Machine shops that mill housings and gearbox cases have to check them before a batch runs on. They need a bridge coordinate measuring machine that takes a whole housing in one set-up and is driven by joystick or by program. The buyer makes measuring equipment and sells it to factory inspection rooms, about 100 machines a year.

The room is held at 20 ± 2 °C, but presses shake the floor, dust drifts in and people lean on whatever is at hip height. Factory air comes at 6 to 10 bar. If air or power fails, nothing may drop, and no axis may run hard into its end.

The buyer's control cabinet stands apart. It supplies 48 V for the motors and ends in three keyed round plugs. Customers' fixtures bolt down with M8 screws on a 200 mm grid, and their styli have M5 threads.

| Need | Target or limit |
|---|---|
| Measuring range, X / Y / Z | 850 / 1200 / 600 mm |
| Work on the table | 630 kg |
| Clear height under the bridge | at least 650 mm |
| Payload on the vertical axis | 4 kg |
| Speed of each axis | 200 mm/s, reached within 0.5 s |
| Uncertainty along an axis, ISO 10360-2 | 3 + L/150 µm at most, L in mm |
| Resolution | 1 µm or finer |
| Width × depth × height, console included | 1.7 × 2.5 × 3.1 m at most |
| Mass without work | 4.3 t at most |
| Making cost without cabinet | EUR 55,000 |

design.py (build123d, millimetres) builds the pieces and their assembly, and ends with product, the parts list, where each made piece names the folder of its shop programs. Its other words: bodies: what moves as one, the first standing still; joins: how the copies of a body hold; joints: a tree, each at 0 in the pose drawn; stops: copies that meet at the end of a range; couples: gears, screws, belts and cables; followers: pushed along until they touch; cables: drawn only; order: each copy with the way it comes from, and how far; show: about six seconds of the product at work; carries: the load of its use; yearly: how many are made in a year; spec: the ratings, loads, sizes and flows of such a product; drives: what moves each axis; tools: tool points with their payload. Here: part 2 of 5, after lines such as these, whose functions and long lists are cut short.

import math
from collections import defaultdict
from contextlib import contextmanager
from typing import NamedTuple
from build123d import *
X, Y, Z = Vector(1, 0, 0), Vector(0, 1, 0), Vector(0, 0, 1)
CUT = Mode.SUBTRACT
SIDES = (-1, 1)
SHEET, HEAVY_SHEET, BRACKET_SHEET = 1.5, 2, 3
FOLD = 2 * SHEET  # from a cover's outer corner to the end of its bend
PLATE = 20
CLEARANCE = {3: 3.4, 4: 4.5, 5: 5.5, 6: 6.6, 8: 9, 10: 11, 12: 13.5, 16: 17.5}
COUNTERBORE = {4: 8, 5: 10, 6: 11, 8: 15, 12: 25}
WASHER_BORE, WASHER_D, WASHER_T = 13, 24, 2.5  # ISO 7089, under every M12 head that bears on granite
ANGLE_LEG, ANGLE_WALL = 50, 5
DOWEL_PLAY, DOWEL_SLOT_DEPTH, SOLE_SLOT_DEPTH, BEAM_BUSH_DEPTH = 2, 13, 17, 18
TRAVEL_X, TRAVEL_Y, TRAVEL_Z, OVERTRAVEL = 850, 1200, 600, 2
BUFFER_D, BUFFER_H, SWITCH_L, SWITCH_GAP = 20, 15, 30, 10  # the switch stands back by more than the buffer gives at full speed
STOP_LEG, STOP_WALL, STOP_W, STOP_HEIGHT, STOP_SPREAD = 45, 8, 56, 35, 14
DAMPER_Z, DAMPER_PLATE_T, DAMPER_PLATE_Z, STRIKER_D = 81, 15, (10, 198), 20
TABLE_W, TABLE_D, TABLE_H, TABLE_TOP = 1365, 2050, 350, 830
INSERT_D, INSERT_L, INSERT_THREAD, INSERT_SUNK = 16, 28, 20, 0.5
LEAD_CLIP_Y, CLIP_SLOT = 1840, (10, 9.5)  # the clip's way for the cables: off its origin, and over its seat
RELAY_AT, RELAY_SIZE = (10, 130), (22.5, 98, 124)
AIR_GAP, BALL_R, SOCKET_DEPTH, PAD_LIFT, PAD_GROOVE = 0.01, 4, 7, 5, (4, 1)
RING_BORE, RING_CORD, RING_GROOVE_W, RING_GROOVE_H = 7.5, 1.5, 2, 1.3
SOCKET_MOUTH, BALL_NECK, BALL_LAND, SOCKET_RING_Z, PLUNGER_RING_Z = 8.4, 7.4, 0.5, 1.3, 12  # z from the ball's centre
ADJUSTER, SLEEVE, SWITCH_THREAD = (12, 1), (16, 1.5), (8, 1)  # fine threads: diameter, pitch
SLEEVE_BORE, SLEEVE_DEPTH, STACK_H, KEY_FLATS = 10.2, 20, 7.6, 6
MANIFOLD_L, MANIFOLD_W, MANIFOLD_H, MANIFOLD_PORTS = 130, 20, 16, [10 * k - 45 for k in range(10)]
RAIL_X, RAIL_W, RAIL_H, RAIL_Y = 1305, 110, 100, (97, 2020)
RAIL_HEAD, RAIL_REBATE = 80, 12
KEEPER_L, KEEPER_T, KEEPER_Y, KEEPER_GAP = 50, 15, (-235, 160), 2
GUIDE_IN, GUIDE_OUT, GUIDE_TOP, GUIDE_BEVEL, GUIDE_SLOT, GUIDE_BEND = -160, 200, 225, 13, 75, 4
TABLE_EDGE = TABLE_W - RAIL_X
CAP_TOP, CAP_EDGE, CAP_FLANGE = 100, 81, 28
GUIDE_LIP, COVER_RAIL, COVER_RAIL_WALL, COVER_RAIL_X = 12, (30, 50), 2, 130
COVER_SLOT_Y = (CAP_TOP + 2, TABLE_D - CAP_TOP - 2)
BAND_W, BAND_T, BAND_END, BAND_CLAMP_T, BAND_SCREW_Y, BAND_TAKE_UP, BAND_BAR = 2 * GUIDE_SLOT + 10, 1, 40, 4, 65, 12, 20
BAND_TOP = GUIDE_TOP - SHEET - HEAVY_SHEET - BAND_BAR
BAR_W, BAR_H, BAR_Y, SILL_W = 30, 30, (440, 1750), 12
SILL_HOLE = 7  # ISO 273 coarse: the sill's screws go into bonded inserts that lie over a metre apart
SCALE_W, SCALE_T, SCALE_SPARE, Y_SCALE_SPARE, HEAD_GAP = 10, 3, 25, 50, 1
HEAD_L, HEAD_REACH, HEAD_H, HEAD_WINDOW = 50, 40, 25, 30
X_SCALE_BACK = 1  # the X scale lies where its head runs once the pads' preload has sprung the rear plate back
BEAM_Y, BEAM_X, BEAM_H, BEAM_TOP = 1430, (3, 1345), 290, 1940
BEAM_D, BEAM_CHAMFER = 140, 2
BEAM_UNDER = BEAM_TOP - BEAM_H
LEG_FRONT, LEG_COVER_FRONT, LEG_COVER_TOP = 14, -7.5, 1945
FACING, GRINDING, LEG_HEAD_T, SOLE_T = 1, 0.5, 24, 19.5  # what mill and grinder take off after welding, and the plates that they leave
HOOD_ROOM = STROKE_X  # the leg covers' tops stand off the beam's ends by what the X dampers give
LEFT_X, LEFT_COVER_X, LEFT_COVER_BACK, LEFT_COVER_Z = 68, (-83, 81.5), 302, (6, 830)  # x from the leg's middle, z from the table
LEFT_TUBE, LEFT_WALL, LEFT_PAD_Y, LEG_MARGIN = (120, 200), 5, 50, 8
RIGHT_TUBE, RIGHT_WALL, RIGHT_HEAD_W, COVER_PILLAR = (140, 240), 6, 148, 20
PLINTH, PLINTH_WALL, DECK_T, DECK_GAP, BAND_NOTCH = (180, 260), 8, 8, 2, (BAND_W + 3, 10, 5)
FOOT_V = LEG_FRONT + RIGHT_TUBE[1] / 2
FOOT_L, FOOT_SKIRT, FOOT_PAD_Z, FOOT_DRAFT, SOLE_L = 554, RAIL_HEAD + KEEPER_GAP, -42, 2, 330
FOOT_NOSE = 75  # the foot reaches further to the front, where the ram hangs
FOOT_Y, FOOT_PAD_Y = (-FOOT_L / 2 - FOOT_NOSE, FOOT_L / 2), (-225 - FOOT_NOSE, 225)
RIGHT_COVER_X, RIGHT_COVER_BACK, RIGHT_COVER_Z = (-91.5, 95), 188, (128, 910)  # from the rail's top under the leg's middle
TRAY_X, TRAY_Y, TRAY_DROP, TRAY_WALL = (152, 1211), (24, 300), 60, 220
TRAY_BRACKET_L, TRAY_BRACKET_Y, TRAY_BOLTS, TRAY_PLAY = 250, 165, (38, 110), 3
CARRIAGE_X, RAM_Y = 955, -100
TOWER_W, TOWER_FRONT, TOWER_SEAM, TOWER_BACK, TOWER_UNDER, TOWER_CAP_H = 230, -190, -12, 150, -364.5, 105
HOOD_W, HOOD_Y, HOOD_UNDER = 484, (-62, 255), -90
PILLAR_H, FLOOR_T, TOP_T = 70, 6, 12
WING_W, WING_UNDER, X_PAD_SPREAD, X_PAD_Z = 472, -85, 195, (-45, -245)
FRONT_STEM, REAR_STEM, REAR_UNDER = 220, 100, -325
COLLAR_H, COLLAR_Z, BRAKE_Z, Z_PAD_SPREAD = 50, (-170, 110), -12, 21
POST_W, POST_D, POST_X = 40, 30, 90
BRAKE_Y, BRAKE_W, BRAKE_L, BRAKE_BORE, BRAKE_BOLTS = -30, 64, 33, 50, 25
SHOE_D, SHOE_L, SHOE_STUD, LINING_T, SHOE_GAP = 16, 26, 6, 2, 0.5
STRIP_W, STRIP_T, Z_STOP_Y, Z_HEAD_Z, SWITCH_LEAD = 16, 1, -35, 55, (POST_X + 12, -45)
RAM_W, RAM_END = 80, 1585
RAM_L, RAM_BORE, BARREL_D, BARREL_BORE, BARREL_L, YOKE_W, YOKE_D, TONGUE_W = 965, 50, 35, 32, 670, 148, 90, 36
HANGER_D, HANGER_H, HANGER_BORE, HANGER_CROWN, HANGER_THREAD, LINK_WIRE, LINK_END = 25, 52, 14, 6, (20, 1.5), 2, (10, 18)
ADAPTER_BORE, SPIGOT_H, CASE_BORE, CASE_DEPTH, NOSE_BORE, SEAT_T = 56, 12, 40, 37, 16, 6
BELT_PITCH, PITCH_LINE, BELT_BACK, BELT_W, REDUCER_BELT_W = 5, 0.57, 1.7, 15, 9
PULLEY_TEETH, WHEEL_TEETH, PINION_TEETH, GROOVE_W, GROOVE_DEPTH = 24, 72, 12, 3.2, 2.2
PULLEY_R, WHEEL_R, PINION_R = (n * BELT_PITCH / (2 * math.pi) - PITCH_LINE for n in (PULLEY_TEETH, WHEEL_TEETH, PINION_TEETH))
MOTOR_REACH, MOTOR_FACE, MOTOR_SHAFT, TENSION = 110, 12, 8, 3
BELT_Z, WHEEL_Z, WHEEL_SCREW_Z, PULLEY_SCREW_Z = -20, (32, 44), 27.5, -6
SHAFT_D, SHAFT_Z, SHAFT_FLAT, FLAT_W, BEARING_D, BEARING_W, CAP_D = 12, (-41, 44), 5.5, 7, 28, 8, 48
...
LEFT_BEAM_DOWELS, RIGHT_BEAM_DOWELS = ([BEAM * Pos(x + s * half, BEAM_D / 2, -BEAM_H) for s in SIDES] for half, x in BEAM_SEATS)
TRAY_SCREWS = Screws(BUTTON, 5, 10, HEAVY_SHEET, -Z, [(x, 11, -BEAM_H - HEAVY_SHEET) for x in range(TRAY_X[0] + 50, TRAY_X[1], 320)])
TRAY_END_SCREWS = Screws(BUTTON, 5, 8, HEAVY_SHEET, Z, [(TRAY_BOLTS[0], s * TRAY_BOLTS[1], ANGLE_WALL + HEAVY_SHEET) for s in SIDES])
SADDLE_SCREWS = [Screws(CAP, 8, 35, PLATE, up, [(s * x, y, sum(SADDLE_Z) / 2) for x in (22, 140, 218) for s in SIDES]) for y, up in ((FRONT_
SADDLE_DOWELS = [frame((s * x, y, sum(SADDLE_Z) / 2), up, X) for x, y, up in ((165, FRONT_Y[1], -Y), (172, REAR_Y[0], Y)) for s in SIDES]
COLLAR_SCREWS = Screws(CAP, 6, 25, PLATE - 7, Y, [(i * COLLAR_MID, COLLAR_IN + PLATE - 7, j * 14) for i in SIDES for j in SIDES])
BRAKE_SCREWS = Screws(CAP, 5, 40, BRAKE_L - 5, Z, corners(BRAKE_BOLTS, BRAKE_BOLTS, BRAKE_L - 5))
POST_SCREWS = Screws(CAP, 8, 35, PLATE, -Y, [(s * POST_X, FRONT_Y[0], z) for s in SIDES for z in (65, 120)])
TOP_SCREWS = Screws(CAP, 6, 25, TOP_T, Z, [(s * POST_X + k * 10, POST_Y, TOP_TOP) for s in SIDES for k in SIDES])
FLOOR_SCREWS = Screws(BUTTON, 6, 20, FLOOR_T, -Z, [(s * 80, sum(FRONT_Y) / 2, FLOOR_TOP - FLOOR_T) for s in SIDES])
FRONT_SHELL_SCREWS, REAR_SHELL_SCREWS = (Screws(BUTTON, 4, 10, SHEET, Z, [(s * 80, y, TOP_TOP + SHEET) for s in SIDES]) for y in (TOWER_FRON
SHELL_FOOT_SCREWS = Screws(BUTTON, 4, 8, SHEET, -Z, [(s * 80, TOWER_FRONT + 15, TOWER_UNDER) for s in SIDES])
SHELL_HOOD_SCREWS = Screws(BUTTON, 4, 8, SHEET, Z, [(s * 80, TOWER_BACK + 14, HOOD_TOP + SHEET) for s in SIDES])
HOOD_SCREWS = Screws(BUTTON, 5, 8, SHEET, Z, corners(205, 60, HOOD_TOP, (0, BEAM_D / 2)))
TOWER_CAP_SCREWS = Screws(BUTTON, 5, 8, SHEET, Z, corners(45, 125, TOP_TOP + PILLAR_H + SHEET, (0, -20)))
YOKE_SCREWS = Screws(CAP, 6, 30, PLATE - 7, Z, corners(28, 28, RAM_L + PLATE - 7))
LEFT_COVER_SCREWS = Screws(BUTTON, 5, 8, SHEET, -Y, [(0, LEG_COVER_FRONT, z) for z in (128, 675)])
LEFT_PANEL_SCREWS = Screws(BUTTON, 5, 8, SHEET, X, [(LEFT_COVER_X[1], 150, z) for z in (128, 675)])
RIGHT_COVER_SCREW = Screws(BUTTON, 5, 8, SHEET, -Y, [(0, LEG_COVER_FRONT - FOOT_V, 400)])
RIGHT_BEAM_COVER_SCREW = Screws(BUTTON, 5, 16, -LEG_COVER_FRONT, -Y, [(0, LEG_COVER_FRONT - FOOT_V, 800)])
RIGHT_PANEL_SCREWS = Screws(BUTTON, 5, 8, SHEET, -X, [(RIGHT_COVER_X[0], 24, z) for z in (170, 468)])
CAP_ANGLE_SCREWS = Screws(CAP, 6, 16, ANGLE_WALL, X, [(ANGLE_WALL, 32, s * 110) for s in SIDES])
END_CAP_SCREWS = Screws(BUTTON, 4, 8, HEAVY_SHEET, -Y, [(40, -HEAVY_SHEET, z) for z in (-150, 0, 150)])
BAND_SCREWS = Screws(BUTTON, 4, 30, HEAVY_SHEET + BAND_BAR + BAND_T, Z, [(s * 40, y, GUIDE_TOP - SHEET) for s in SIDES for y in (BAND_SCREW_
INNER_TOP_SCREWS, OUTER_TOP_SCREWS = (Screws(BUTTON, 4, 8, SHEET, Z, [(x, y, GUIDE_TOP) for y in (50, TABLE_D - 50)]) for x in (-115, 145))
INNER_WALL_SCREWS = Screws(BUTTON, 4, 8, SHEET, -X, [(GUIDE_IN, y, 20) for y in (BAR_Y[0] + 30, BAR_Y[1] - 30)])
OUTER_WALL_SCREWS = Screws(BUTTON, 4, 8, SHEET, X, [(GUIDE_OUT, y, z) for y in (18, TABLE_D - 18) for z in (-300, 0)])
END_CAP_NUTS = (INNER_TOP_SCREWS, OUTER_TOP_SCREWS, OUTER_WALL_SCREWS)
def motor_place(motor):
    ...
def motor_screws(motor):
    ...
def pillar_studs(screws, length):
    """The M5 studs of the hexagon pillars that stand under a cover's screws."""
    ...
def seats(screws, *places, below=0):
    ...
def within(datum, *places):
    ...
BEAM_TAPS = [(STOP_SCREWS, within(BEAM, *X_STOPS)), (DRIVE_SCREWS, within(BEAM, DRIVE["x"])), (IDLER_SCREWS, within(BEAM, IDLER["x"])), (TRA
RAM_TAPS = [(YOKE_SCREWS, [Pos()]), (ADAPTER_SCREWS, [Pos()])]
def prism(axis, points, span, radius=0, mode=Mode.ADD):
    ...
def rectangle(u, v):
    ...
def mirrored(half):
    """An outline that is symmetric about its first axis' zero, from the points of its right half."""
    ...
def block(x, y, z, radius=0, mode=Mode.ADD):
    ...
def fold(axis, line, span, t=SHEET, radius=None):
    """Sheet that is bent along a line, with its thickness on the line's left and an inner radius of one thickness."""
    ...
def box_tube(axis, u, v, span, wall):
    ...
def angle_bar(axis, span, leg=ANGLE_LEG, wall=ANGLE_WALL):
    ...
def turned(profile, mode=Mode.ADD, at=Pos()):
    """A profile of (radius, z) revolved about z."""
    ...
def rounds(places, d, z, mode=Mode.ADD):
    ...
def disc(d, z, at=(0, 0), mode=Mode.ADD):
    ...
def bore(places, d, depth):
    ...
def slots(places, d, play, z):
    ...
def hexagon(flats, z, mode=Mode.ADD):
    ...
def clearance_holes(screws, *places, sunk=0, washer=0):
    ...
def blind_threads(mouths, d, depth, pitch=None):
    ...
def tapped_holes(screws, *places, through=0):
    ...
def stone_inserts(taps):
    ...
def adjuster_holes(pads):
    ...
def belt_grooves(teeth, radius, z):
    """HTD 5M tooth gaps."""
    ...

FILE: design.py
def make_beam():
    with BuildPart() as beam:
        block(BEAM_X, (0, BEAM_D), (-BEAM_H, 0))
        beside_scale, *others = beam.edges().filter_by(Axis.X).sort_by_distance((0, BEAM_D, -BEAM_H))
        chamfer(others, BEAM_CHAMFER)
        chamfer(beside_scale, BEAM_CHAMFER - X_SCALE_BACK)
        for screws in (LEFT_BEAM_SCREWS, RIGHT_BEAM_SCREWS):
            clearance_holes(screws, sunk=13, washer=WASHER_T)
        for hole, slot in (LEFT_BEAM_DOWELS, RIGHT_BEAM_DOWELS):  # bonded bushes, one round and one slotted
            rounds(within(BEAM, hole), 8, (0, BEAM_BUSH_DEPTH), CUT)
            slots(within(BEAM, slot), 8, DOWEL_PLAY, (0, BEAM_BUSH_DEPTH))
        stone_inserts(BEAM_TAPS)
    return beam.part


def make_ram():
    with BuildPart() as ram:
        block(both(RAM_W), both(RAM_W), (0, RAM_L))
        chamfer(ram.edges().group_by(Axis.Z)[0], 2)  # leads it in between the pads
        chamfer(ram.edges().filter_by(Axis.Z), 0.5)
        bore([Pos(0, 0, RAM_L)], RAM_BORE, BARREL_L + 60)
        bore([Pos(0, 0, RAM_L)], NOSE_BORE, RAM_L)
        stone_inserts(RAM_TAPS)
    return ram.part


def make_table_insert():
    with BuildPart() as insert:
        r = INSERT_D / 2
        turned([(0, 0), (r - 0.5, 0), (r, -0.5), (r, -16), (r - 1, -16), (r - 1, -20), (r, -20), (r, 0.5 - INSERT_L), (r - 0.5, -INSERT_L), (0, -INSERT_L)])  # the groove keys the epoxy
        bore([Pos()], 8, INSERT_THREAD)
        bore([Pos()], 6.8, INSERT_L)
    return insert.part


# ---------------------------------------------------------------- air bearings


def pad_body(pad):
    r, floor = pad.d / 2, pad.graphite + AIR_GAP
    turned([(0, 0.5), (r, 0.5), (r, pad.h - 1), (r - 1, pad.h), (0, pad.h)])
    with Locations((0, 0, pad.ball)):
        Sphere(BALL_R, mode=CUT)
    disc(SOCKET_MOUTH, (pad.ball - BALL_LAND, pad.h), mode=CUT)
    disc(BALL_NECK + 2 * RING_GROOVE_H, both(RING_GROOVE_W, pad.ball + SOCKET_RING_Z), mode=CUT)
    disc(pad.d - 4, (0, floor), mode=CUT)
    for groove in pad.grooves:
        turned(rectangle(both(PAD_GROOVE[0], groove), (floor, floor + PAD_GROOVE[1])), CUT)
    rounds([Pos(groove, 0, 0) for groove in pad.grooves], 2, (floor, pad.port), CUT)
    port = frame((r, 0, pad.port), X)
    rounds([port], 5, (-5.5, 0), CUT)
    depth = r - pad.grooves[-1] + 1
    turned([(0, 0), (2.1, 0), (2.1, -depth), (0, -depth - 1.26)], CUT, port)


def make_large_pad():
    with BuildPart() as pad:
        pad_body(LARGE)
    return pad.part


def make_medium_pad():
    with BuildPart() as pad:
        pad_body(MEDIUM)
    return pad.part


def make_small_pad():
    with BuildPart() as pad:
        pad_body(SMALL)
    return pad.part


def make_graphite(pad):
    with BuildPart() as face:
        disc(pad.d - 4.1, (AIR_GAP, pad.graphite + AIR_GAP))
    return face.part


BALL_TO_SEAT = SMALL.seat - SMALL.ball
ADJUSTER_Z, SLEEVE_Z = (BALL_TO_SEAT - 1, BALL_TO_SEAT + PLATE + 9), (BALL_TO_SEAT - 1, BALL_TO_SEAT + PLATE + 10)
STACK_Z = SLEEVE_Z[0] + SLEEVE_DEPTH - STACK_H


def ball_nose():
    Sphere(BALL_R, arc_size2=0, align=Align.NONE)
    disc(2 * BALL_R, (0, BALL_LAND))
    disc(BALL_NECK, (BALL_LAND, ADJUSTER_Z[0]))


def make_pad_adjuster():
    with BuildPart() as screw:
        r, (low, high) = ADJUSTER[0] / 2, ADJUSTER_Z
        turned([(0, low), (r - 0.8, low), (r, low + 0.8), (r, high - 0.8), (r - 0.8, high), (0, high)])
        ball_nose()
        hexagon(KEY_FLATS, (high - KEY_FLATS, high), CUT)
        bore([Pos(0, 0, high)], KEY_FLATS, KEY_FLATS + 2)
    return screw.part


def make_spring_sleeve():
    with BuildPart() as sleeve:
        r, inside, (low, high) = SLEEVE[0] / 2, SLEEVE_BORE / 2, SLEEVE_Z
        turned([(inside + 0.3, low), (r - 1, low), (r, low + 1), (r, high - 1), (r - 1, high), (KEY_FLATS / 2, high), (KEY_FLATS / 2, low + SLEEVE_DEPTH), (inside, low + SLEEVE_DEPTH), (inside, low + 0.3)])
        hexagon(KEY_FLATS, (low + SLEEVE_DEPTH, high), CUT)
    return sleeve.part


def make_pad_plunger():
    with BuildPart() as plunger:
        r, low = SLEEVE_BORE / 2 - 0.03, ADJUSTER_Z[0]
        turned([(0, low), (r - 0.3, low), (r, low + 0.3), (r, STACK_Z - 0.3), (r - 0.3, STACK_Z), (2.5, STACK_Z), (2.5, STACK_Z + STACK_H - 1.3), (2.2, STACK_Z + STACK_H - 1), (0, STACK_Z + STACK_H - 1)])
        turned(rectangle((SLEEVE_BORE / 2 - RING_GROOVE_H, r), both(RING_GROOVE_W, PLUNGER_RING_Z)), CUT)
        ball_nose()
    return plunger.part


def make_disc_springs():
    with BuildPart() as stack:
        turned(rectangle((2.6, 5), (STACK_Z, STACK_Z + STACK_H)))
    return stack.part


def make_hose_nipple():
    with BuildPart() as nipple:
        hexagon(7, (0, 3))
        turned([(0, -4), (2.5, -4), (2.5, 3), (1.5, 3), (1.5, 6), (1.8, 6), (1.3, 9), (0, 9)])
        disc(1.8, (-4, 9), mode=CUT)
    return nipple.part


def make_manifold():
    with BuildPart() as manifold:
        block(both(MANIFOLD_L), both(MANIFOLD_W), (0, MANIFOLD_H), 2)
        rounds([Pos(x, 0, 0) for x in MANIFOLD_PORTS], 8, (MANIFOLD_H, MANIFOLD_H + 3))
        clearance_holes(MANIFOLD_SCREWS)
    return manifold.part


# ---------------------------------------------------------------- belt drive, the same on all three axes


def drive_plate(points, motor):
    prism("Z", points, (0, PLATE), 12)
    r, floor = BEARING_D / 2, PLATE - BEARING_W
    turned([(0, 0), (r - 2, 0), (r - 2, floor), (r, floor), (r, PLATE - 0.5), (r + 0.5, PLATE), (0, PLATE)], CUT)
    tapped_holes(CAP_SCREWS)
    tapped_holes(BRACKET_SCREWS)
    rounds(BRACKET_DOWELS, 6, (0, 14), CUT)
    clearance_holes(DRIVE_SCREWS, sunk=7)
    place = motor_place(motor)
    slots([place], motor.d + 1, TENSION, (-MOTOR_FACE, 0))
    slots([place], motor.pilot + 0.2, TENSION, (0, PLATE))
    slots([place * Pos(p.X, p.Y, 0) for p in motor_screws(motor).points], CLEARANCE[4], TENSION, (0, PLATE))


def make_y_drive_plate():
    with BuildPart() as plate:
        drive_plate([(-155, -45), (40, -45), (55, -60), (134, -60), (134, -30), (95, -30), (20, 45), (-155, 45)], BIG_MOTOR)
    return plate.part


def make_drive_plate():
    with BuildPart() as plate:
        drive_plate([(-48, -30), (50, -60), (134, -60), (134, 58), (112, 92), (70, 92), (-48, 30)], SMALL_MOTOR)
    return plate.part


def make_bearing_cap():
    with BuildPart() as cap:
        turned(rectangle((BEARING_D / 2 - 2, CAP_D / 2), (PLATE, PLATE + HEAVY_SHEET)))
        clearance_holes(CAP_SCREWS)
    return cap.part


def make_bearing_bracket():
    """Reaches round the drive pulley. The outer ring of its bearing is free to slide; the plate's bearing locates the shaft."""
    with BuildPart() as bracket:
        arm, r, floor = BRACKET_ARM - BRACKET_H, OUTBOARD_D / 2, JOURNAL_END - BEARING_W - OUTBOARD_FLOAT
        block(BRACKET_X, both(BRACKET_W), (-BRACKET_H, 0), [4, BRACKET_NOSE, BRACKET_NOSE, 4])
        block((BRACKET_X[0] + BRACKET_LEG, BRACKET_X[1]), both(BRACKET_W), (arm, 0), mode=CUT)
        turned([(0, -BRACKET_H), (r - 2, -BRACKET_H), (r - 2, floor), (r, floor), (r, arm - 0.5), (r + 0.5, arm), (0, arm)], CUT)
        clearance_holes(BRACKET_SCREWS)
        bore(BRACKET_DOWELS[:1], 6, 14)
        slots([BRACKET_DOWELS[1] * Rot(Z=90)], 6, DOWEL_PLAY, (-DOWEL_SLOT_DEPTH, 0))
    return bracket.part


def make_drive_shaft():
    with BuildPart() as shaft:
        r, seat, (low, high), shoulder = SHAFT_D / 2, (SHAFT_D + BEARING_PRESS) / 2, SHAFT_Z, PLATE - BEARING_W
        journal = (JOURNAL_D + BEARING_PRESS) / 2
        turned([(0, low), (journal - 0.5, low), (journal, low + 0.5), (journal, JOURNAL_END), (r - 0.3, JOURNAL_END), (r, JOURNAL_END + 0.3), (r, -2), (r + 2, -2), (r + 2, shoulder), (seat, shoulder), (seat, high - 0.5), (seat - 0.5, high), (0, high)])
        for z in (PULLEY_SCREW_Z, WHEEL_SCREW_Z):
            block((-seat, -SHAFT_FLAT), both(SHAFT_D), both(FLAT_W, z), mode=CUT)
    return shaft.part


def make_reducer_wheel():
    with BuildPart() as wheel:
        r, (low, high) = SHAFT_D / 2 + 0.015, WHEEL_Z
        turned([(r + 0.5, PLATE), (8, PLATE), (8, PLATE + 3), (15, PLATE + 3), (15, low), (WHEEL_R, low), (WHEEL_R, high), (r + 0.5, high), (r, high - 0.5), (r, PLATE + 0.5)])
        belt_grooves(WHEEL_TEETH, WHEEL_R, WHEEL_Z)
        rounds([Pos(polar(34, 30 + 60 * k)) for k in range(6)], 22, WHEEL_Z, CUT)
        rounds([frame((0, 0, WHEEL_SCREW_Z), -X)], HUB_SCREW, (0, 15), CUT)
    return wheel.part


def flanged_pulley(teeth, radius, z, hub_d, hub_end, shaft_d, screw_d, screw_z):
    disc(2 * radius, z)
    belt_grooves(teeth, radius, z)
    for flange in ((z[0] - 1, z[0]), (z[1], z[1] + 1)):
        disc(round(2 * radius + 5), flange)
    disc(hub_d, (min(z, key=lambda end: abs(end - hub_end)), hub_end))
    disc(shaft_d + 0.02, (-50, 50), mode=CUT)
    rounds([frame((0, 0, screw_z), -X)], screw_d, (0, hub_d / 2), CUT)


def make_drive_pulley():
    with BuildPart() as pulley:
        flanged_pulley(PULLEY_TEETH, PULLEY_R, both(BELT_W + 2, BELT_Z), 28, -2, SHAFT_D, HUB_SCREW, PULLEY_SCREW_Z)
    return pulley.part


def make_motor_pinion():
    with BuildPart() as pulley:
        flanged_pulley(PINION_TEETH, PINION_R, WHEEL_Z, 20, PLATE + 3, MOTOR_SHAFT, 3, WHEEL_SCREW_Z)
    return pulley.part


def make_motor(motor):
    with BuildPart() as case:
        r = motor.d / 2
        turned([(0, 2), (motor.pilot / 2, 2), (motor.pilot / 2, 0), (r, 0), (r, 35 - motor.length), (r - 5, 35 - motor.length), (r - 5, -motor.length), (0, -motor.length)])  # the tachometer is at the back
        disc(MOTOR_SHAFT + 0.06, (-motor.length + 8, 2), mode=CUT)
        disc(motor.d * 0.6 + 1, (-motor.length + 42, -16), mode=CUT)
        tapped_holes(motor_screws(motor), through=10)
    return case.part


def make_rotor(motor):
    with BuildPart() as rotor:
        disc(MOTOR_SHAFT, (-motor.length + 8.2, WHEEL_Z[1] - MOTOR_FACE))
        disc(motor.d * 0.6, (-motor.length + 42.2, -16.2))
        block((-MOTOR_SHAFT, 0.5 - MOTOR_SHAFT / 2), both(MOTOR_SHAFT), (8, WHEEL_Z[1]), mode=CUT)
    return rotor.part


def make_belt(first, second, span, width):
    """A toothed belt from a pulley at the origin to one along x."""
    lean = math.degrees(math.acos((first - second) / span))
    with BuildPart() as belt:
        for back, mode in ((BELT_BACK, Mode.ADD), (0, CUT)):
            with BuildSketch(Plane.XY.offset(-width / 2)):
                with BuildLine():
                    a, b, far = first + back, second + back, X * span
                    ThreePointArc(polar(a, lean), -X * a, polar(a, -lean))
                    Line(polar(a, -lean), far + polar(b, -lean))
                    ThreePointArc(far + polar(b, -lean), far + X * b, far + polar(b, lean))
                    Line(far + polar(b, lean), polar(a, lean))
                make_face()
            extrude(amount=width, mode=mode)
    return belt.part


def make_idler_plate():
    with BuildPart() as plate:
        prism("Z", [(-104, -60), (-16, -60), (16, -20), (16, 16), (-16, 16), (-104, -34)], (0, PLATE), 8)
        tapped_holes(AXLE_SCREW, through=PLATE)
        mounts = [Pos(u, MOUNT_OFFSET, 0) for u in IDLER_MOUNTS]
        slots(mounts, CLEARANCE[6], 4 * TENSION, (0, PLATE))
        slots(mounts, COUNTERBORE[6], 4 * TENSION, (0, 7))
    return plate.part


def make_idler():
    with BuildPart() as idler:
        (low, high), seat, rim = both(BELT_W + 2, BELT_Z), (IDLER_BEARING[1] - BEARING_PRESS) / 2, round(PULLEY_R + 3)
        turned([(seat + 0.5, low - 2), (rim, low - 2), (rim, low), (PULLEY_R, low), (PULLEY_R, high), (rim, high), (rim, high + 2), (IDLER_SHOULDER / 2, high + 2), (IDLER_SHOULDER / 2, -IDLER_BUSH), (seat, -IDLER_BUSH), (seat, low - 1.5)])
        belt_grooves(PULLEY_TEETH, PULLEY_R, (low, high))
    return idler.part


def make_idler_bush():
    with BuildPart() as bush:
        turned(rectangle((4.1, 6), (-IDLER_BUSH, 0)))
    return bush.part


def make_spacer():
    with BuildPart() as spacer:
        turned([(3.3, 0), (8.5, 0), (9, 0.5), (9, SPACER_L - 0.5), (8.5, SPACER_L), (3.3, SPACER_L)])
    return spacer.part


def make_drive_ledge():
    with BuildPart() as ledge:
        block(both(72), LEDGE_Y, (0, SPACER_L))
        clearance_holes(LEDGE_SCREWS)
        tapped_holes(DRIVE_SCREWS._replace(**ON_LEDGE), *within(LEDGES[0], DRIVE["y"]))
    return ledge.part


def make_belt_clamp():
    with BuildPart() as clamp:
        block(both(CLAMP_L), both(CLAMP_W), (0, CLAMP_T))
        block(both(CLAMP_L), both(BELT_W + 1), (0, BELT_BACK), mode=CUT)
        rounds([frame((BELT_PITCH * (k - 3.5), 0, BELT_BACK + GROOVE_DEPTH - GROOVE_W / 2), Y) for k in range(8)], GROOVE_W, both(BELT_W + 1), CUT)
        clearance_holes(CLAMP_SCREWS)
    return clamp.part


def make_belt_angle():
    with BuildPart() as angle:
        angle_bar("X", both(TONGUE_W))
        clearance_holes(ANGLE_SCREWS)
        tapped_holes(CLAMP_SCREWS, ANGLE_CLAMP, through=ANGLE_WALL)
    return angle.part


def make_drive_arm():
    """A leaf: stiff along the belt and soft across it, so that the belt can't push the bridge aside."""
    with BuildPart() as arm:
        prism("X", mirrored([(20, Y_BELT_Z - 20), (20, Y_BELT_Z + 30), (44, -70), (44, -30)]), (FOOT_OUT, FOOT_OUT + ARM_T), 5)
        clearance_holes(ARM_SCREWS)
        tapped_holes(CLAMP_SCREWS, Y_CLAMP, through=ARM_T)
    return arm.part


# ---------------------------------------------------------------- stops, scales and cable carriers


def make_stop_bracket():
    with BuildPart() as bracket:
        angle_bar("Y", both(STOP_W), STOP_LEG, STOP_WALL)
        clearance_holes(STOP_SCREWS, Rot(Z=180))
        for seat, (d, pitch) in ((SWITCH_SEAT, SWITCH_THREAD), (BUFFER_SEAT, X_DAMPER.thread)):
            bore([Rot(Z=180) * seat], d, STOP_WALL)
    return bracket.part


def make_damper_plate():
    with BuildPart() as plate:
        low, high = DAMPER_PLATE_Z
        prism("Y", mirrored([(RAIL_W / 2 - RAIL_REBATE, low), (RAIL_W / 2 - RAIL_REBATE, RAIL_H), (22, high)]), (0, DAMPER_PLATE_T), 8)
        clearance_holes(DAMPER_SCREWS)
        bore([frame((0, DAMPER_PLATE_T, RAIL_H + DAMPER_Z), Y)], Y_DAMPER.thread[0], DAMPER_PLATE_T)
    return plate.part


def make_damper(damper):
    with BuildPart() as body:
        disc(damper.thread[0], damper.body)
        bore([Pos(0, 0, damper.body[1])], damper.rod + 0.06, 2 * damper.stroke + 1)
    return body.part


def make_damper_rod(damper):
    with BuildPart() as rod:
        (d, high), r, end = damper.cap, damper.rod / 2, damper.body[1] - damper.stroke
        turned([(0, end), (r, end), (r, -high), (d / 2, -high), (d / 2, -1), (d / 2 - 1, 0), (0, 0)])
    return rod.part


def make_buffer():
    with BuildPart() as buffer:
        turned([(0, -6), (3, -6), (3, 0), (BUFFER_D / 2, 0), (BUFFER_D / 2, BUFFER_H - 1), (BUFFER_D / 2 - 1, BUFFER_H), (0, BUFFER_H)])
    return buffer.part


def make_limit_switch():
    with BuildPart() as switch:
        disc(SWITCH_THREAD[0], (BUFFER_H - SWITCH_GAP - SWITCH_L, BUFFER_H - SWITCH_GAP))
    return switch.part


def make_cover_sill():
    """Takes the inner cover's foot, and stands clear of the scale's bar."""
    with BuildPart() as sill:
        prism("Y", rectangle((GUIDE_IN + SHEET, GUIDE_IN + SHEET + SILL_W), (0, BAR_H)), BAR_Y)
        bore(seats(SILL_SCREWS), SILL_HOLE, BAR_H)
        tapped_holes(INNER_WALL_SCREWS, through=SILL_W)
    return sill.part


def make_scale(travel, spare=SCALE_SPARE):
    with BuildPart() as scale:
        block(both(travel + 2 * spare), both(SCALE_W, HEAD_WINDOW), (-HEAD_GAP - SCALE_T, -HEAD_GAP))
    return scale.part


def make_reading_head():
    with BuildPart() as head:
        block(both(HEAD_L), (0, HEAD_REACH), (0, HEAD_H), 2)
        block(both(16), both(8, HEAD_WINDOW), (0, 1), mode=CUT)
        clearance_holes(HEAD_SCREWS, sunk=5)
    return head.part


def make_carrier_end():
    with BuildPart() as end:
        length, width, height = CARRIER_END_SIZE
        block(both(length), both(width), (0, height), 3)
        rounds([frame((0, 0, height / 2), X)], CONDUIT_D + 1, both(length), CUT)
        tapped_holes(CARRIER_SCREWS, through=16)
    return end.part


def make_carrier_hanger():
    with BuildPart() as hanger:
        fold("Y", [(FOOT_OUT, -10), (FOOT_OUT, -55), (HANGER_X, -55), (HANGER_X, HANGER_Z - 35)], both(50, HANGER_Y), BRACKET_SHEET)
        clearance_holes(HANGER_SCREWS)
        clearance_holes(HANGER_CARRIER_SCREWS, Y_CARRIER_END)
    return hanger.part


# ---------------------------------------------------------------- guideway covers


def guide_lip(side):
    """Bent down along the slot, between the end caps."""
    edge, flat = side * GUIDE_SLOT, side * (GUIDE_SLOT + 20)
    block((edge, side * (GUIDE_SLOT + GUIDE_BEND + SHEET)), COVER_SLOT_Y, (GUIDE_TOP - SHEET, GUIDE_TOP), mode=CUT)
    for y in (COVER_SLOT_Y[0] + 1, COVER_SLOT_Y[1] - 1):
        block((edge, side * (GUIDE_SLOT + GUIDE_BEND + 2 * SHEET)), both(2, y), (GUIDE_TOP - SHEET, GUIDE_TOP), mode=CUT)
    fold("Y", [(flat, GUIDE_TOP), (edge, GUIDE_TOP), (edge, GUIDE_TOP - GUIDE_LIP)][::side], (COVER_SLOT_Y[0] + 2, COVER_SLOT_Y[1] - 2), radius=GUIDE_BEND)


def make_inner_guide_cover():
    with BuildPart() as cover:
        fold("Y", [(-GUIDE_SLOT, GUIDE_TOP), (GUIDE_IN + GUIDE_BEVEL, GUIDE_TOP), (GUIDE_IN, GUIDE_TOP - GUIDE_BEVEL), (GUIDE_IN, 1)], (0, TABLE_D), radius=GUIDE_BEND)
        guide_lip(-1)
        clearance_holes(INNER_TOP_SCREWS)
        clearance_holes(INNER_WALL_SCREWS)
    return cover.part


def make_outer_guide_cover():
    with BuildPart() as cover:
        fold("Y", [(TABLE_EDGE + 2, -TABLE_H), (GUIDE_OUT, -TABLE_H), (GUIDE_OUT, GUIDE_TOP), (GUIDE_SLOT, GUIDE_TOP)], (0, TABLE_D), radius=GUIDE_BEND)
        guide_lip(1)
        clearance_holes(OUTER_TOP_SCREWS)
        clearance_holes(OUTER_WALL_SCREWS)
        clearance_holes(CARRIER_SCREWS, Y_CARRIER_START)
        block((0, GUIDE_OUT - 20), (1700, 1900), (-TABLE_H, SHEET - TABLE_H), 15, CUT)  # cable entry, open so that the cover draws off the cables
    return cover.part


def make_cover_rail():
    """Stitch welded under each cover's top, so that it bears a person who leans on it"""
    with BuildPart() as rail:
        box_tube("Y", both(COVER_RAIL[0]), (-COVER_RAIL[1], 0), COVER_SLOT_Y, COVER_RAIL_WALL)
    return rail.part

def make_front_end_cap():
    with BuildPart() as cap:
        t, bend = HEAVY_SHEET, 2 * HEAVY_SHEET
        left, right, top, low, knee = GUIDE_IN + SHEET, GUIDE_OUT - SHEET, GUIDE_TOP - SHEET, SHEET + GUIDE_BEND - TABLE_H, GUIDE_TOP - GUIDE_BEVEL - FOLD
        shoulder = GUIDE_IN + GUIDE_BEVEL + FOLD
        prism("Y", [(left + bend, 1), (CAP_EDGE, 1), (CAP_EDGE, low), (right - bend, low), (right - bend, top - bend), (shoulder, top - bend), (left + bend, knee)], (0, t))
        fold("X", [(CAP_TOP, top), (0, top), (0, top - 20)], (shoulder, right - bend), t)
        fold("Z", [(left, CAP_FLANGE), (left, 0), (left + 20, 0)], (1, knee), t)
        fold("Z", [(right - 20, 0), (right, 0), (right, CAP_FLANGE)], (low, top - bend), t)
        clearance_holes(END_CAP_SCREWS, *within(GUIDE, CAP_ANGLES[0]))
        clearance_holes(BAND_SCREWS)
        for screws in END_CAP_NUTS:
            bore(seats(screws, below=SHEET), 5.4, t)  # for M4 clinch nuts
    return cap.part


def make_rear_end_cap():
    with BuildPart() as cap:
        add(mirror(make_front_end_cap(), Plane.XZ, mode=Mode.PRIVATE))
    return cap.part


def make_cap_angle():
    with BuildPart() as angle:
        angle_bar("Z", both(TABLE_H - 2 * FOLD))
        clearance_holes(CAP_ANGLE_SCREWS)
        tapped_holes(END_CAP_SCREWS, through=ANGLE_WALL)
    return angle.part


def make_dust_band():
    """Coated polyester cloth, pulled taut in its slots with 300 N and then clamped. It sags by 2 mm at most, and reaches 5 under each cover."""
    with BuildPart() as band:
        block(both(BAND_W), (BAND_END, TABLE_D - BAND_END), (BAND_TOP - BAND_T, BAND_TOP), 2)
        slots([seat * Rot(Z=90) for seat in seats(BAND_SCREWS)], CLEARANCE[BAND_SCREWS.d], BAND_TAKE_UP, (-BAND_SCREWS.grip, 0))
    return band.part


def make_band_clamp():
    with BuildPart() as clamp:
        block(both(BAND_W), both(BAND_BAR), (-BAND_CLAMP_T, 0), 3)
        bore([Pos(p[0], 0, 0) for p in BAND_SCREWS.points[::2]], BAND_SCREWS.d, BAND_CLAMP_T)
    return clamp.part


def make_band_bar():
    with BuildPart() as bar:
        block(both(BAND_W), both(BAND_BAR), (0, BAND_BAR))
        bore([Pos(p[0], 0, BAND_BAR) for p in BAND_SCREWS.points[::2]], CLEARANCE[BAND_SCREWS.d], BAND_BAR)
    return bar.part


# ---------------------------------------------------------------- bridge

FOOT_HOSE_HOLES = [(s * 56, -215, FOOT_TOP) for s in SIDES]


def foot_casting(stock=0):
    """The channel as it leaves the sand, with stock on its top and sides. The mould parts at the top."""
    length, middle = FOOT_Y[1] - FOOT_Y[0], sum(FOOT_Y) / 2
    with BuildSketch(mode=Mode.PRIVATE) as rim:
        Rectangle(2 * (FOOT_OUT + stock), length - 2 * (FOOT_TOP + FOOT_SKIRT) * FOOT_LEAN)
    with BuildSketch(mode=Mode.PRIVATE) as parting:
        Rectangle(2 * (FOOT_OUT + 2 * stock), length + 2 * stock * FOOT_LEAN)
    loft([Pos(0, middle, -FOOT_SKIRT) * rim.sketch, Pos(0, middle, FOOT_TOP + stock) * parting.sketch], ruled=True)
    mouth, root = (FOOT_IN + (FOOT_PAD_Z - z) * FOOT_LEAN for z in (-FOOT_SKIRT, FOOT_WEB))
    prism("Y", mirrored([(mouth, -FOOT_SKIRT), (root, FOOT_WEB)]), both(length + 2, middle), [0, 10, 10, 0], CUT)


def make_right_foot():
    with BuildPart() as foot:
        foot_casting()
        adjuster_holes(FOOT_PADS)
        tapped_holes(SOLE_SCREWS, through=PLATE)
        bore([Pos(p) for p in SOLE_DOWELS], 8, PLATE)
        bore([Pos(p) for p in FOOT_HOSE_HOLES], 16, PLATE)
        tapped_holes(MANIFOLD_SCREWS, FOOT_MANIFOLD)
        tapped_holes(HEAD_SCREWS, Y_HEAD)
        tapped_holes(ARM_SCREWS)
        tapped_holes(HANGER_SCREWS)
        tapped_holes(KEEPER_SCREWS, *KEEPERS)
    return foot.part


def make_keeper():
    """Runs clear under the rail's lip, and catches the bridge if a knock would tip it."""
    with BuildPart() as keeper:
        block((RAIL_W / 2 - RAIL_REBATE + KEEPER_GAP, FOOT_OUT), both(KEEPER_L), (-KEEPER_T, 0), 3)
        clearance_holes(KEEPER_SCREWS)
    return keeper.part


def make_right_sole():
    with BuildPart() as sole:
        block(both(2 * FOOT_OUT), both(SOLE_L), (FOOT_TOP, SOLE_TOP), 10)
        clearance_holes(SOLE_SCREWS)
        slots([Pos(SOLE_DOWELS[0]) * Rot(Z=90)], 8, DOWEL_PLAY, (0, SOLE_SLOT_DEPTH))
        rounds([Pos(SOLE_DOWELS[1])], 8, (0, SOLE_T), CUT)
        block(both(90), both(170), (FOOT_TOP, SOLE_TOP), 20, CUT)
    return sole.part


def make_leg_plinth():
    with BuildPart() as plinth:
        box_tube("Z", both(PLINTH[0]), both(PLINTH[1]), (SOLE_TOP, DECK_UNDER), PLINTH_WALL)
        prism("Y", rectangle(both(BAND_NOTCH[0]), both(2 * BAND_NOTCH[1], DECK_UNDER)), both(PLINTH[1]), BAND_NOTCH[2], CUT)  # the dust band runs through
    return plinth.part


def make_striker():
    """Meets the front damper, which stands further off by the foot's nose."""
    with BuildPart() as striker:
        disc(STRIKER_D, (0, FOOT_NOSE))
    return striker.part


def make_leg_deck():
    with BuildPart() as deck:
        z = (DECK_UNDER, DECK_UNDER + DECK_T)
        block(both(PLINTH[0]), both(PLINTH[1]), z, 2 * PLINTH_WALL)
        block(both(90), both(170), z, 20, CUT)
    return deck.part


def make_right_leg():
    with BuildPart() as leg:
        box_tube("Z", both(RIGHT_TUBE[0]), both(RIGHT_TUBE[1]), (DECK_UNDER + DECK_T, RIGHT_HEAD_TOP - LEG_HEAD_T), RIGHT_WALL)
        tapped_holes(pillar_studs(RIGHT_COVER_SCREW, COVER_PILLAR), through=RIGHT_WALL)
        tapped_holes(pillar_studs(RIGHT_PANEL_SCREWS, COVER_PILLAR), through=RIGHT_WALL)
    return leg.part


def make_right_leg_head():
    with BuildPart() as head:
        block(both(RIGHT_HEAD_W), (-FOOT_V, RIGHT_TUBE[1] / 2 + LEG_MARGIN), (RIGHT_HEAD_TOP - LEG_HEAD_T, RIGHT_HEAD_TOP), 8)
        tapped_holes(RIGHT_BEAM_SCREWS, *within(FOOT, BEAM), through=LEG_HEAD_T)
        bore(within(FOOT, *RIGHT_BEAM_DOWELS), 8, LEG_HEAD_T)
        tapped_holes(UNIT_SCREWS, LEG_BOX)
    return head.part


def left_leg_plate(z, front):
    block(both(LEFT_TUBE[0] + 2 * LEG_MARGIN), (front, LEG_FRONT + LEFT_TUBE[1] + LEG_MARGIN), z, 8)


def make_left_sole():
    with BuildPart() as sole:
        left_leg_plate((LARGE.seat, LARGE.seat + PLATE), LEG_FRONT - LEG_MARGIN)
        adjuster_holes(LEFT_PADS)
    return sole.part


def make_left_leg():
    with BuildPart() as leg:
        box_tube("Z", both(LEFT_TUBE[0]), both(LEFT_TUBE[1], LEFT_V), (LARGE.seat + PLATE, LEFT_HEAD_TOP - LEG_HEAD_T), LEFT_WALL)
        bore([frame((-LEFT_TUBE[0] / 2, LEFT_PAD_Y, 85), -X)], 50, LEFT_WALL)  # the spanner's way to the adjuster
        for screws in (LEFT_COVER_SCREWS, LEFT_PANEL_SCREWS):
            tapped_holes(pillar_studs(screws, COVER_PILLAR), through=LEFT_WALL)
    return leg.part


def make_left_leg_head():
    with BuildPart() as head:
        left_leg_plate((LEFT_HEAD_TOP - LEG_HEAD_T, LEFT_HEAD_TOP), 0)
        tapped_holes(LEFT_BEAM_SCREWS, *within(LEFT, BEAM), through=LEG_HEAD_T)
        bore(within(LEFT, *LEFT_BEAM_DOWELS), 8, LEG_HEAD_T)
        bore([Pos(0, LEFT_PAD_Y, LEFT_HEAD_TOP)], 40, LEG_HEAD_T)
    return head.part


TRAY_TOP = BEAM_UNDER - TRAY_DROP + TRAY_WALL


def make_left_leg_cover():
    with BuildPart() as cover:
        (out, inner), (low, shoulder), top, end = LEFT_COVER_X, LEFT_COVER_Z, LEG_COVER_TOP - TABLE_TOP, BEAM_X[0] - LEFT_X
        fold("Z", [(inner, LEFT_COVER_BACK), (out, LEFT_COVER_BACK), (out, LEG_COVER_FRONT), (inner, LEG_COVER_FRONT)], (low, top - FOLD))
        block((end, inner), (LEG_COVER_FRONT, 0), (shoulder, top), mode=CUT)
        block((end, inner), (BEAM_D, LEFT_COVER_BACK), (TRAY_TOP - TABLE_TOP, top), mode=CUT)
        fold("Y", [(end - HOOD_ROOM, top), (out, top), (out, top - 20)], (LEG_COVER_FRONT + FOLD, LEFT_COVER_BACK - FOLD))
        clearance_holes(LEFT_COVER_SCREWS)
    return cover.part


def leg_panel(front, back, low, datum):
    """The outline of a leg's inner side: it rises to the beam in front of the tray, and ends under the tray behind."""
    under, tray = BEAM_UNDER - datum.position.Z, BEAM_Y + TRAY_Y[0] - 1 - datum.position.Y
    return [(front, low), (back, low), (back, under - TRAY_DROP), (tray, under - TRAY_DROP), (tray, under - 2), (front, under - 2)]


def make_left_leg_panel():
    with BuildPart() as panel:
        prism("X", leg_panel(LEG_COVER_FRONT + 2, LEFT_COVER_BACK - 2, LEFT_COVER_Z[0], LEFT), (LEFT_COVER_X[1] - SHEET, LEFT_COVER_X[1]), 1)
        clearance_holes(LEFT_PANEL_SCREWS)
    return panel.part


def make_right_leg_cover():
    with BuildPart() as cover:
        (inner, out), (low, shoulder), front, end = RIGHT_COVER_X, RIGHT_COVER_Z, LEG_COVER_FRONT - FOOT_V, BEAM_X[1] - RAIL_X
        top = LEG_COVER_TOP - FOOT.position.Z
        fold("Z", [(inner, front), (out, front), (out, RIGHT_COVER_BACK), (inner, RIGHT_COVER_BACK)], (low, top - FOLD))
        block((inner, end), (front, RIGHT_COVER_BACK), (shoulder, top), mode=CUT)
        fold("Y", [(out, top - 20), (out, top), (end + HOOD_ROOM, top)], (front + FOLD, RIGHT_COVER_BACK - FOLD))
        clearance_holes(RIGHT_COVER_SCREW)
        clearance_holes(RIGHT_BEAM_COVER_SCREW)
    return cover.part


def make_right_leg_panel():
    with BuildPart() as panel:
        prism("X", leg_panel(LEG_COVER_FRONT - FOOT_V + 2, RIGHT_COVER_BACK - 2, RIGHT_COVER_Z[0], FOOT), (RIGHT_COVER_X[0], RIGHT_COVER_X[0] + SHEET), 1)
        clearance_holes(RIGHT_PANEL_SCREWS)
    return panel.part


def make_beam_tray():
    """Hides the X scale from the front, guards the belt from behind, and carries the cables. It hangs on the beam and on a bracket at each leg; slots let it grow."""
    with BuildPart() as tray:
        (front, back), floor, flange = TRAY_Y, -BEAM_H - TRAY_DROP, -BEAM_H - HEAVY_SHEET
        fold("X", [(2, flange), (front, flange), (front, floor), (back, floor), (back, floor + TRAY_WALL)], TRAY_X, HEAVY_SHEET)
        slots([Pos(seat.position) for seat in seats(TRAY_SCREWS) + seats(TRAY_END_SCREWS, *TRAY_BRACKETS)], CLEARANCE[TRAY_SCREWS.d], TRAY_PLAY, (0, HEAVY_SHEET))
        clearance_holes(TRAY_CARRIER_SCREWS, X_CARRIER_START)
    return tray.part


def make_tray_bracket():
    with BuildPart() as bracket:
        angle_bar("Y", both(TRAY_BRACKET_L))
        tapped_holes(TRAY_END_SCREWS, through=ANGLE_WALL)
    return bracket.part


# ---------------------------------------------------------------- carriage and tower


def dowel_seats(hole, slot):
    rounds([hole], 6, (0, PLATE), CUT)
    slots([slot], 6, DOWEL_PLAY, (0, DOWEL_SLOT_DEPTH))


def make_front_plate():
    with BuildPart() as plate:
        stem, wing = FRONT_STEM / 2, WING_W / 2
        prism("Y", mirrored([(stem, FLOOR_TOP), (stem, WING_UNDER), (wing, WING_UNDER), (wing, SADDLE_Z[1]), (stem, SADDLE_Z[1]), (stem, COLLAR_TOP)]), FRONT_Y, 9)
        adjuster_holes(FRONT_PADS + RAM_BACK_PADS)
        clearance_holes(SADDLE_SCREWS[0])
        dowel_seats(*SADDLE_DOWELS[:2])
        clearance_holes(COLLAR_SCREWS, *COLLARS, BRAKE_COLLAR, sunk=7)
        clearance_holes(POST_SCREWS)
        tapped_holes(HEAD_SCREWS, Z_HEAD)
        tapped_holes(FLOOR_SCREWS)
        rounds(seats(HEAD_SCREWS, X_HEAD), 9, (BEAM_D, BEAM_D + 2 * PLATE), CUT)  # the way to the X head's screws
    return plate.part


def make_rear_plate():
    with BuildPart() as plate:
        stem, wing = REAR_STEM / 2, WING_W / 2
        prism("Y", mirrored([(stem, REAR_UNDER), (stem, WING_UNDER), (wing, WING_UNDER), (wing, SADDLE_Z[1])]), REAR_Y, 9)
        adjuster_holes(REAR_PADS)
        clearance_holes(SADDLE_SCREWS[1])
        dowel_seats(*SADDLE_DOWELS[2:])
        clearance_holes(SPACED_CARRIER_SCREWS, X_CARRIER_END, sunk=7)
        tapped_holes(HEAD_SCREWS, X_HEAD)
        tapped_holes(ANGLE_SCREWS, X_ANGLE, through=PLATE)
    return plate.part


def make_saddle():
    with BuildPart() as saddle:
        block(both(WING_W), (FRONT_Y[1], REAR_Y[0]), SADDLE_Z)
        for s in SIDES:
            block((s * 75, s * 150), (40, 100), SADDLE_Z, 15, CUT)  # hoses to the pads
        adjuster_holes(SADDLE_PADS)
        for screws in SADDLE_SCREWS:
            tapped_holes(screws)
        bore(SADDLE_DOWELS, 6, 14)
        tapped_holes(pillar_studs(HOOD_SCREWS, PILLAR_H))
        tapped_holes(MANIFOLD_SCREWS, SADDLE_MANIFOLD)
        tapped_holes(UNIT_SCREWS, BRAKE_VALVE, REGULATOR, SADDLE_BOX)
    return saddle.part


def collar(height):
    half = [(COLLAR_OUT, -COLLAR_OUT), (COLLAR_OUT, COLLAR_IN), (COLLAR_IN, COLLAR_IN), (COLLAR_IN, -COLLAR_IN)]
    prism("Z", [*half, *((-x, y) for x, y in reversed(half))], both(height), [6, 0, 0, 11, 11, 0, 0, 6])
    tapped_holes(COLLAR_SCREWS)


def make_guide_collar():
    with BuildPart() as guide:
        collar(COLLAR_H)
        adjuster_holes(collar_pads())
        blind_threads([Pos(-COLLAR_MID, Z_STOP_Y, COLLAR_H / 2)], 6, 9)
        disc(SWITCH_THREAD[0], both(COLLAR_H), (COLLAR_MID, Z_STOP_Y), CUT)
        disc(10, (-COLLAR_H / 2, COLLAR_H / 2 - 14), (COLLAR_MID, Z_STOP_Y), CUT)
    return guide.part


def make_brake_collar():
    with BuildPart() as bracket:
        collar(BRAKE_W)
        bore(BRAKES, SHOE_D, PLATE)  # guides the shoe, and takes the braking force from it
        tapped_holes(BRAKE_SCREWS, *BRAKES)
        tapped_holes(MANIFOLD_SCREWS, *COLLAR_MANIFOLDS)
    return bracket.part


# Closed, it holds 2 x 780 N x 0.45 = 700 N, three times the ram with its payload.
SHOE_BACK = RAM_W / 2 + STRIP_T + SHOE_GAP + LINING_T + SHOE_L - COLLAR_OUT


def make_brake_cylinder():
    with BuildPart() as cylinder:
        block(both(BRAKE_W), both(BRAKE_W), (0, BRAKE_L), 5)
        disc(12.06, (0, 6), mode=CUT)
        disc(BRAKE_BORE, (6, BRAKE_L - 3), mode=CUT)
        clearance_holes(BRAKE_SCREWS, sunk=5)
    return cylinder.part


def make_brake_piston():
    with BuildPart() as piston:
        disc(12, (SHOE_BACK, 10))
        disc(BRAKE_BORE - 0.06, (10, BRAKE_L - 3))
        disc(SHOE_STUD, (SHOE_BACK, SHOE_BACK + 12), mode=CUT)
    return piston.part


def make_brake_shoe():
    with BuildPart() as shoe:
        r, body = SHOE_STUD / 2, SHOE_D / 2 - 0.04
        turned([(0, -SHOE_L), (body - 0.5, -SHOE_L), (body, 0.5 - SHOE_L), (body, 0), (r - 0.75, 0), (r - 0.75, 2), (r, 2), (r, 9.3), (r - 0.7, 10), (0, 10)])
    return shoe.part


def make_tower_post():
    with BuildPart() as post:
        block(both(POST_W), both(POST_D, POST_Y), (SADDLE_Z[1], TOP_UNDER))
        datum = CARRIAGE * Pos(-POST_X, 0, 0)
        tapped_holes(POST_SCREWS, Pos(POST_X, 0, 0))
        tapped_holes(TOP_SCREWS, Pos(POST_X, 0, 0))
        tapped_holes(CLIP_SCREW, Pos(-POST_X, 0, 0) * RAM_CLIP)
        tapped_holes(DRIVE_SCREWS, *within(datum, DRIVE["z"]))
        tapped_holes(IDLER_SCREWS, *within(datum, IDLER["z"]))
    return post.part


def make_tower_top():
    with BuildPart() as top:
        z = (TOP_UNDER, TOP_TOP)
        block(both(FRONT_STEM), (TOWER_FRONT + 5, TOWER_BACK - 5), z, 6)
        block((-48, 26), (-30, 72), z, 12, CUT)  # room for the idler
        clearance_holes(TOP_SCREWS)
        disc(HANGER_THREAD[0], z, (0, RAM_Y), CUT)
        for s, d in zip(SIDES, (6, SWITCH_THREAD[0])):
            disc(d, z, (s * COLLAR_MID, RAM_Y + Z_STOP_Y), CUT)
        disc(8, z, SWITCH_LEAD, CUT)
        for screws in (FRONT_SHELL_SCREWS, REAR_SHELL_SCREWS, pillar_studs(TOWER_CAP_SCREWS, PILLAR_H)):
            tapped_holes(screws, through=TOP_T)
    return top.part


def make_tower_floor():
    with BuildPart() as floor:
        z = (FLOOR_TOP - FLOOR_T, FLOOR_TOP)
        block(both(TOWER_W - 4), (TOWER_FRONT + 4, TOWER_SEAM - 1), z, 3)
        block(both(RAM_W + 14), both(RAM_W + 14, RAM_Y), z, 6, CUT)
        clearance_holes(FLOOR_SCREWS)
        tapped_holes(SHELL_FOOT_SCREWS, through=FLOOR_T)
    return floor.part


def make_front_shell():
    with BuildPart() as shell:
        half, top = TOWER_W / 2, TOP_TOP + SHEET
        fold("Z", [(-half, TOWER_SEAM), (-half, TOWER_FRONT), (half, TOWER_FRONT), (half, TOWER_SEAM)], (TOWER_UNDER + FOLD, top - FOLD))
        fold("X", [(TOWER_FRONT + 26, top), (TOWER_FRONT, top), (TOWER_FRONT, TOWER_UNDER), (TOWER_FRONT + 26, TOWER_UNDER)], both(TOWER_W - 2 * FOLD))
        prism("X", rectangle((HOOD_Y[0] + 4, 0), (HOOD_UNDER + 1, HOOD_TOP - 4)), both(TOWER_W), 3, CUT)  # round the carriage's wings, under the hood
        clearance_holes(FRONT_SHELL_SCREWS)
        clearance_holes(SHELL_FOOT_SCREWS)
    return shell.part


def make_rear_shell():
    with BuildPart() as shell:
        half, top = TOWER_W / 2, TOP_TOP + SHEET
        fold("Z", [(half, TOWER_SEAM + 0.5), (half, TOWER_BACK), (-half, TOWER_BACK), (-half, TOWER_SEAM + 0.5)], (HOOD_TOP + FOLD, top - FOLD))
        fold("X", [(TOWER_BACK + 25, HOOD_TOP + SHEET), (TOWER_BACK, HOOD_TOP + SHEET), (TOWER_BACK, top), (TOWER_BACK - 26, top)], both(TOWER_W - 2 * FOLD))
        clearance_holes(REAR_SHELL_SCREWS)
        clearance_holes(SHELL_HOOD_SCREWS)
    return shell.part


def open_box(x, y, face, rim, t=SHEET):
    """A sheet at the height face, with four sides bent toward rim."""
    turn = 1 if rim > face else -1
    fold("Y", [(x[0], rim), (x[0], face), (x[1], face), (x[1], rim)][::turn], (y[0] + 2 * t, y[1] - 2 * t), t)
    fold("X", [(y[0], rim), (y[0], face), (y[1], face), (y[1], rim)][::turn], (x[0] + 2 * t, x[1] - 2 * t), t)


def make_tower_cap():
    with BuildPart() as cap:
        top = TOP_TOP + PILLAR_H + SHEET
        open_box(both(TOWER_W + 4), (TOWER_FRONT - 2, TOWER_BACK + 2), top, top - TOWER_CAP_H)
        clearance_holes(TOWER_CAP_SCREWS)
    return cap.part


def make_hood():
    with BuildPart() as hood:
        open_box(both(HOOD_W), HOOD_Y, HOOD_TOP, HOOD_UNDER)
        block(both(TOWER_W + 1), (HOOD_Y[0] - 5, TOWER_BACK - 2), (HOOD_UNDER, HOOD_TOP), mode=CUT)
        prism("X", rectangle((-11, BEAM_D + 5), (HOOD_UNDER - 10, 8)), both(HOOD_W), 3, CUT)
        clearance_holes(HOOD_SCREWS)
        rounds(seats(SHELL_HOOD_SCREWS, below=SHEET), 5.4, (-SHEET, 0), CUT)  # for M4 clinch nuts
    return hood.part


def flanged_unit(height):
    block(both(70), both(30), (0, 4), 3)
    block(both(42), both(30), (4, height), 3)
    clearance_holes(UNIT_SCREWS)


def make_regulator():
    with BuildPart() as regulator:
        flanged_unit(36)
        disc(26, (36, 60))
    return regulator.part


def make_brake_valve():
    with BuildPart() as valve:
        flanged_unit(28)
        block(both(22), both(22), (28, 56), 2)
    return valve.part


def make_junction_box():
    with BuildPart() as box:
        flanged_unit(26)
    return box.part


def make_safety_relay():
    """With its piece of 35 mm top-hat rail."""
    with BuildPart() as relay:
        block(both(70), both(35), (0, UNIT_SCREWS.grip))
        block(both(RELAY_SIZE[0]), both(RELAY_SIZE[1]), (UNIT_SCREWS.grip, RELAY_SIZE[2]), 2)
        clearance_holes(UNIT_SCREWS)
    return relay.part


def make_cable_clip():
    with BuildPart() as clip:
        block((-18, 20), both(12), (0, 4), 2)
        block((0, 20), both(12), (4, 16), 2)
        prism("Y", rectangle(both(14, CLIP_SLOT[0]), both(7, CLIP_SLOT[1])), both(12), 3, CUT)
        clearance_holes(CLIP_SCREW)
    return clip.part


# ---------------------------------------------------------------- ram and probe

YOKE_WAY = 15
LEAD_HOLE, HOSE_HOLE = ((YOKE_WAY, s * YOKE_WAY) for s in SIDES)


def make_yoke():
    with BuildPart() as yoke:
        z, tongue = (RAM_L, RAM_L + PLATE), Z_ANGLE.position.Y - ANGLE_WALL - 1
        prism("Z", mirrored([(YOKE_W / 2, -YOKE_D / 2 - 3), (YOKE_W / 2, -20), (42, YOKE_D / 2), (TONGUE_W / 2, YOKE_D / 2), (TONGUE_W / 2, tongue)]), z, [4, 8, 6, 9, 3, 3, 9, 6, 8, 4])
        disc(SLEEVE[0], z, mode=CUT)
        disc(7, z, LEAD_HOLE, CUT)
        disc(SWITCH_THREAD[0], z, HOSE_HOLE, CUT)  # for the hose-break valve
        clearance_holes(YOKE_SCREWS, sunk=7)
        tapped_holes(TONGUE_SCREWS, Z_ANGLE, through=PLATE)
    return yoke.part


def make_balance_barrel():
    with BuildPart() as barrel:
        r, inside = BARREL_D / 2, BARREL_BORE / 2
        turned([(3.03, PLATE), (SLEEVE[0] / 2, PLATE), (SLEEVE[0] / 2, 0), (r, 0), (r, -BARREL_L), (2, -BARREL_L), (2, 8 - BARREL_L), (inside, 8 - BARREL_L), (inside, -20), (3.03, -20)])
    return barrel.part


def make_hose_break_valve():
    with BuildPart() as valve:
        disc(SWITCH_THREAD[0], (0, PLATE))
        hexagon(10, (PLATE, PLATE + 2))
        disc(4, (0, PLATE + 2), mode=CUT)
    return valve.part


# The rod ends inside the hanger, so that the barrel stays clear of the link's socket while the upper buffer gives
PISTON_Z, ROD_END, ROD_THREAD, LINK_TOP = COLLAR_TOP - 15, TOP_UNDER + 3, 10, TOP_TOP + HANGER_H - HANGER_CROWN


def make_balance_rod():
    with BuildPart() as rod:
        disc(BARREL_BORE - 0.06, (PISTON_Z - 15, PISTON_Z))
        disc(6, (PISTON_Z, ROD_END))
    return rod.part


def make_wire_link():
    """The rod hangs on this, and finds its own line: 0.3 mm out of true pushes the ram aside with under 2 N.
    It is screwed down tight on the socket's floor, with thread lock."""
    with BuildPart() as link:
        (d, length), low = LINK_END, ROD_END - ROD_THREAD
        disc(d, (low, low + length))
        disc(LINK_WIRE, (low + length, LINK_TOP))
        disc(d, (LINK_TOP - 4, LINK_TOP))
        disc(6, (LINK_TOP, LINK_TOP + HANGER_CROWN + 8))
        disc(6, (low, ROD_END), mode=CUT)
    return link.part


def make_wire_hanger():
    with BuildPart() as hanger:
        r, stub, inside, hole = HANGER_D / 2, HANGER_THREAD[0] / 2, HANGER_BORE / 2, CLEARANCE[6] / 2
        crown = HANGER_H - HANGER_CROWN
        turned([(inside, -TOP_T), (stub - 1, -TOP_T), (stub, 1 - TOP_T), (stub, -3), (stub - 1.1, -3), (stub - 1.1, 0), (r, 0), (r, HANGER_H - 1), (r - 1, HANGER_H), (hole, HANGER_H), (hole, crown), (inside, crown)])
        rounds([frame((0, 0, HANGER_H / 2), X)], 5, both(HANGER_D), CUT)  # for a pin spanner
    return hanger.part


def make_brake_strip():
    with BuildPart() as strip:
        block(both(TRAVEL_Z + 2 * SCALE_SPARE), both(STRIP_W), (0, STRIP_T), 2)
    return strip.part
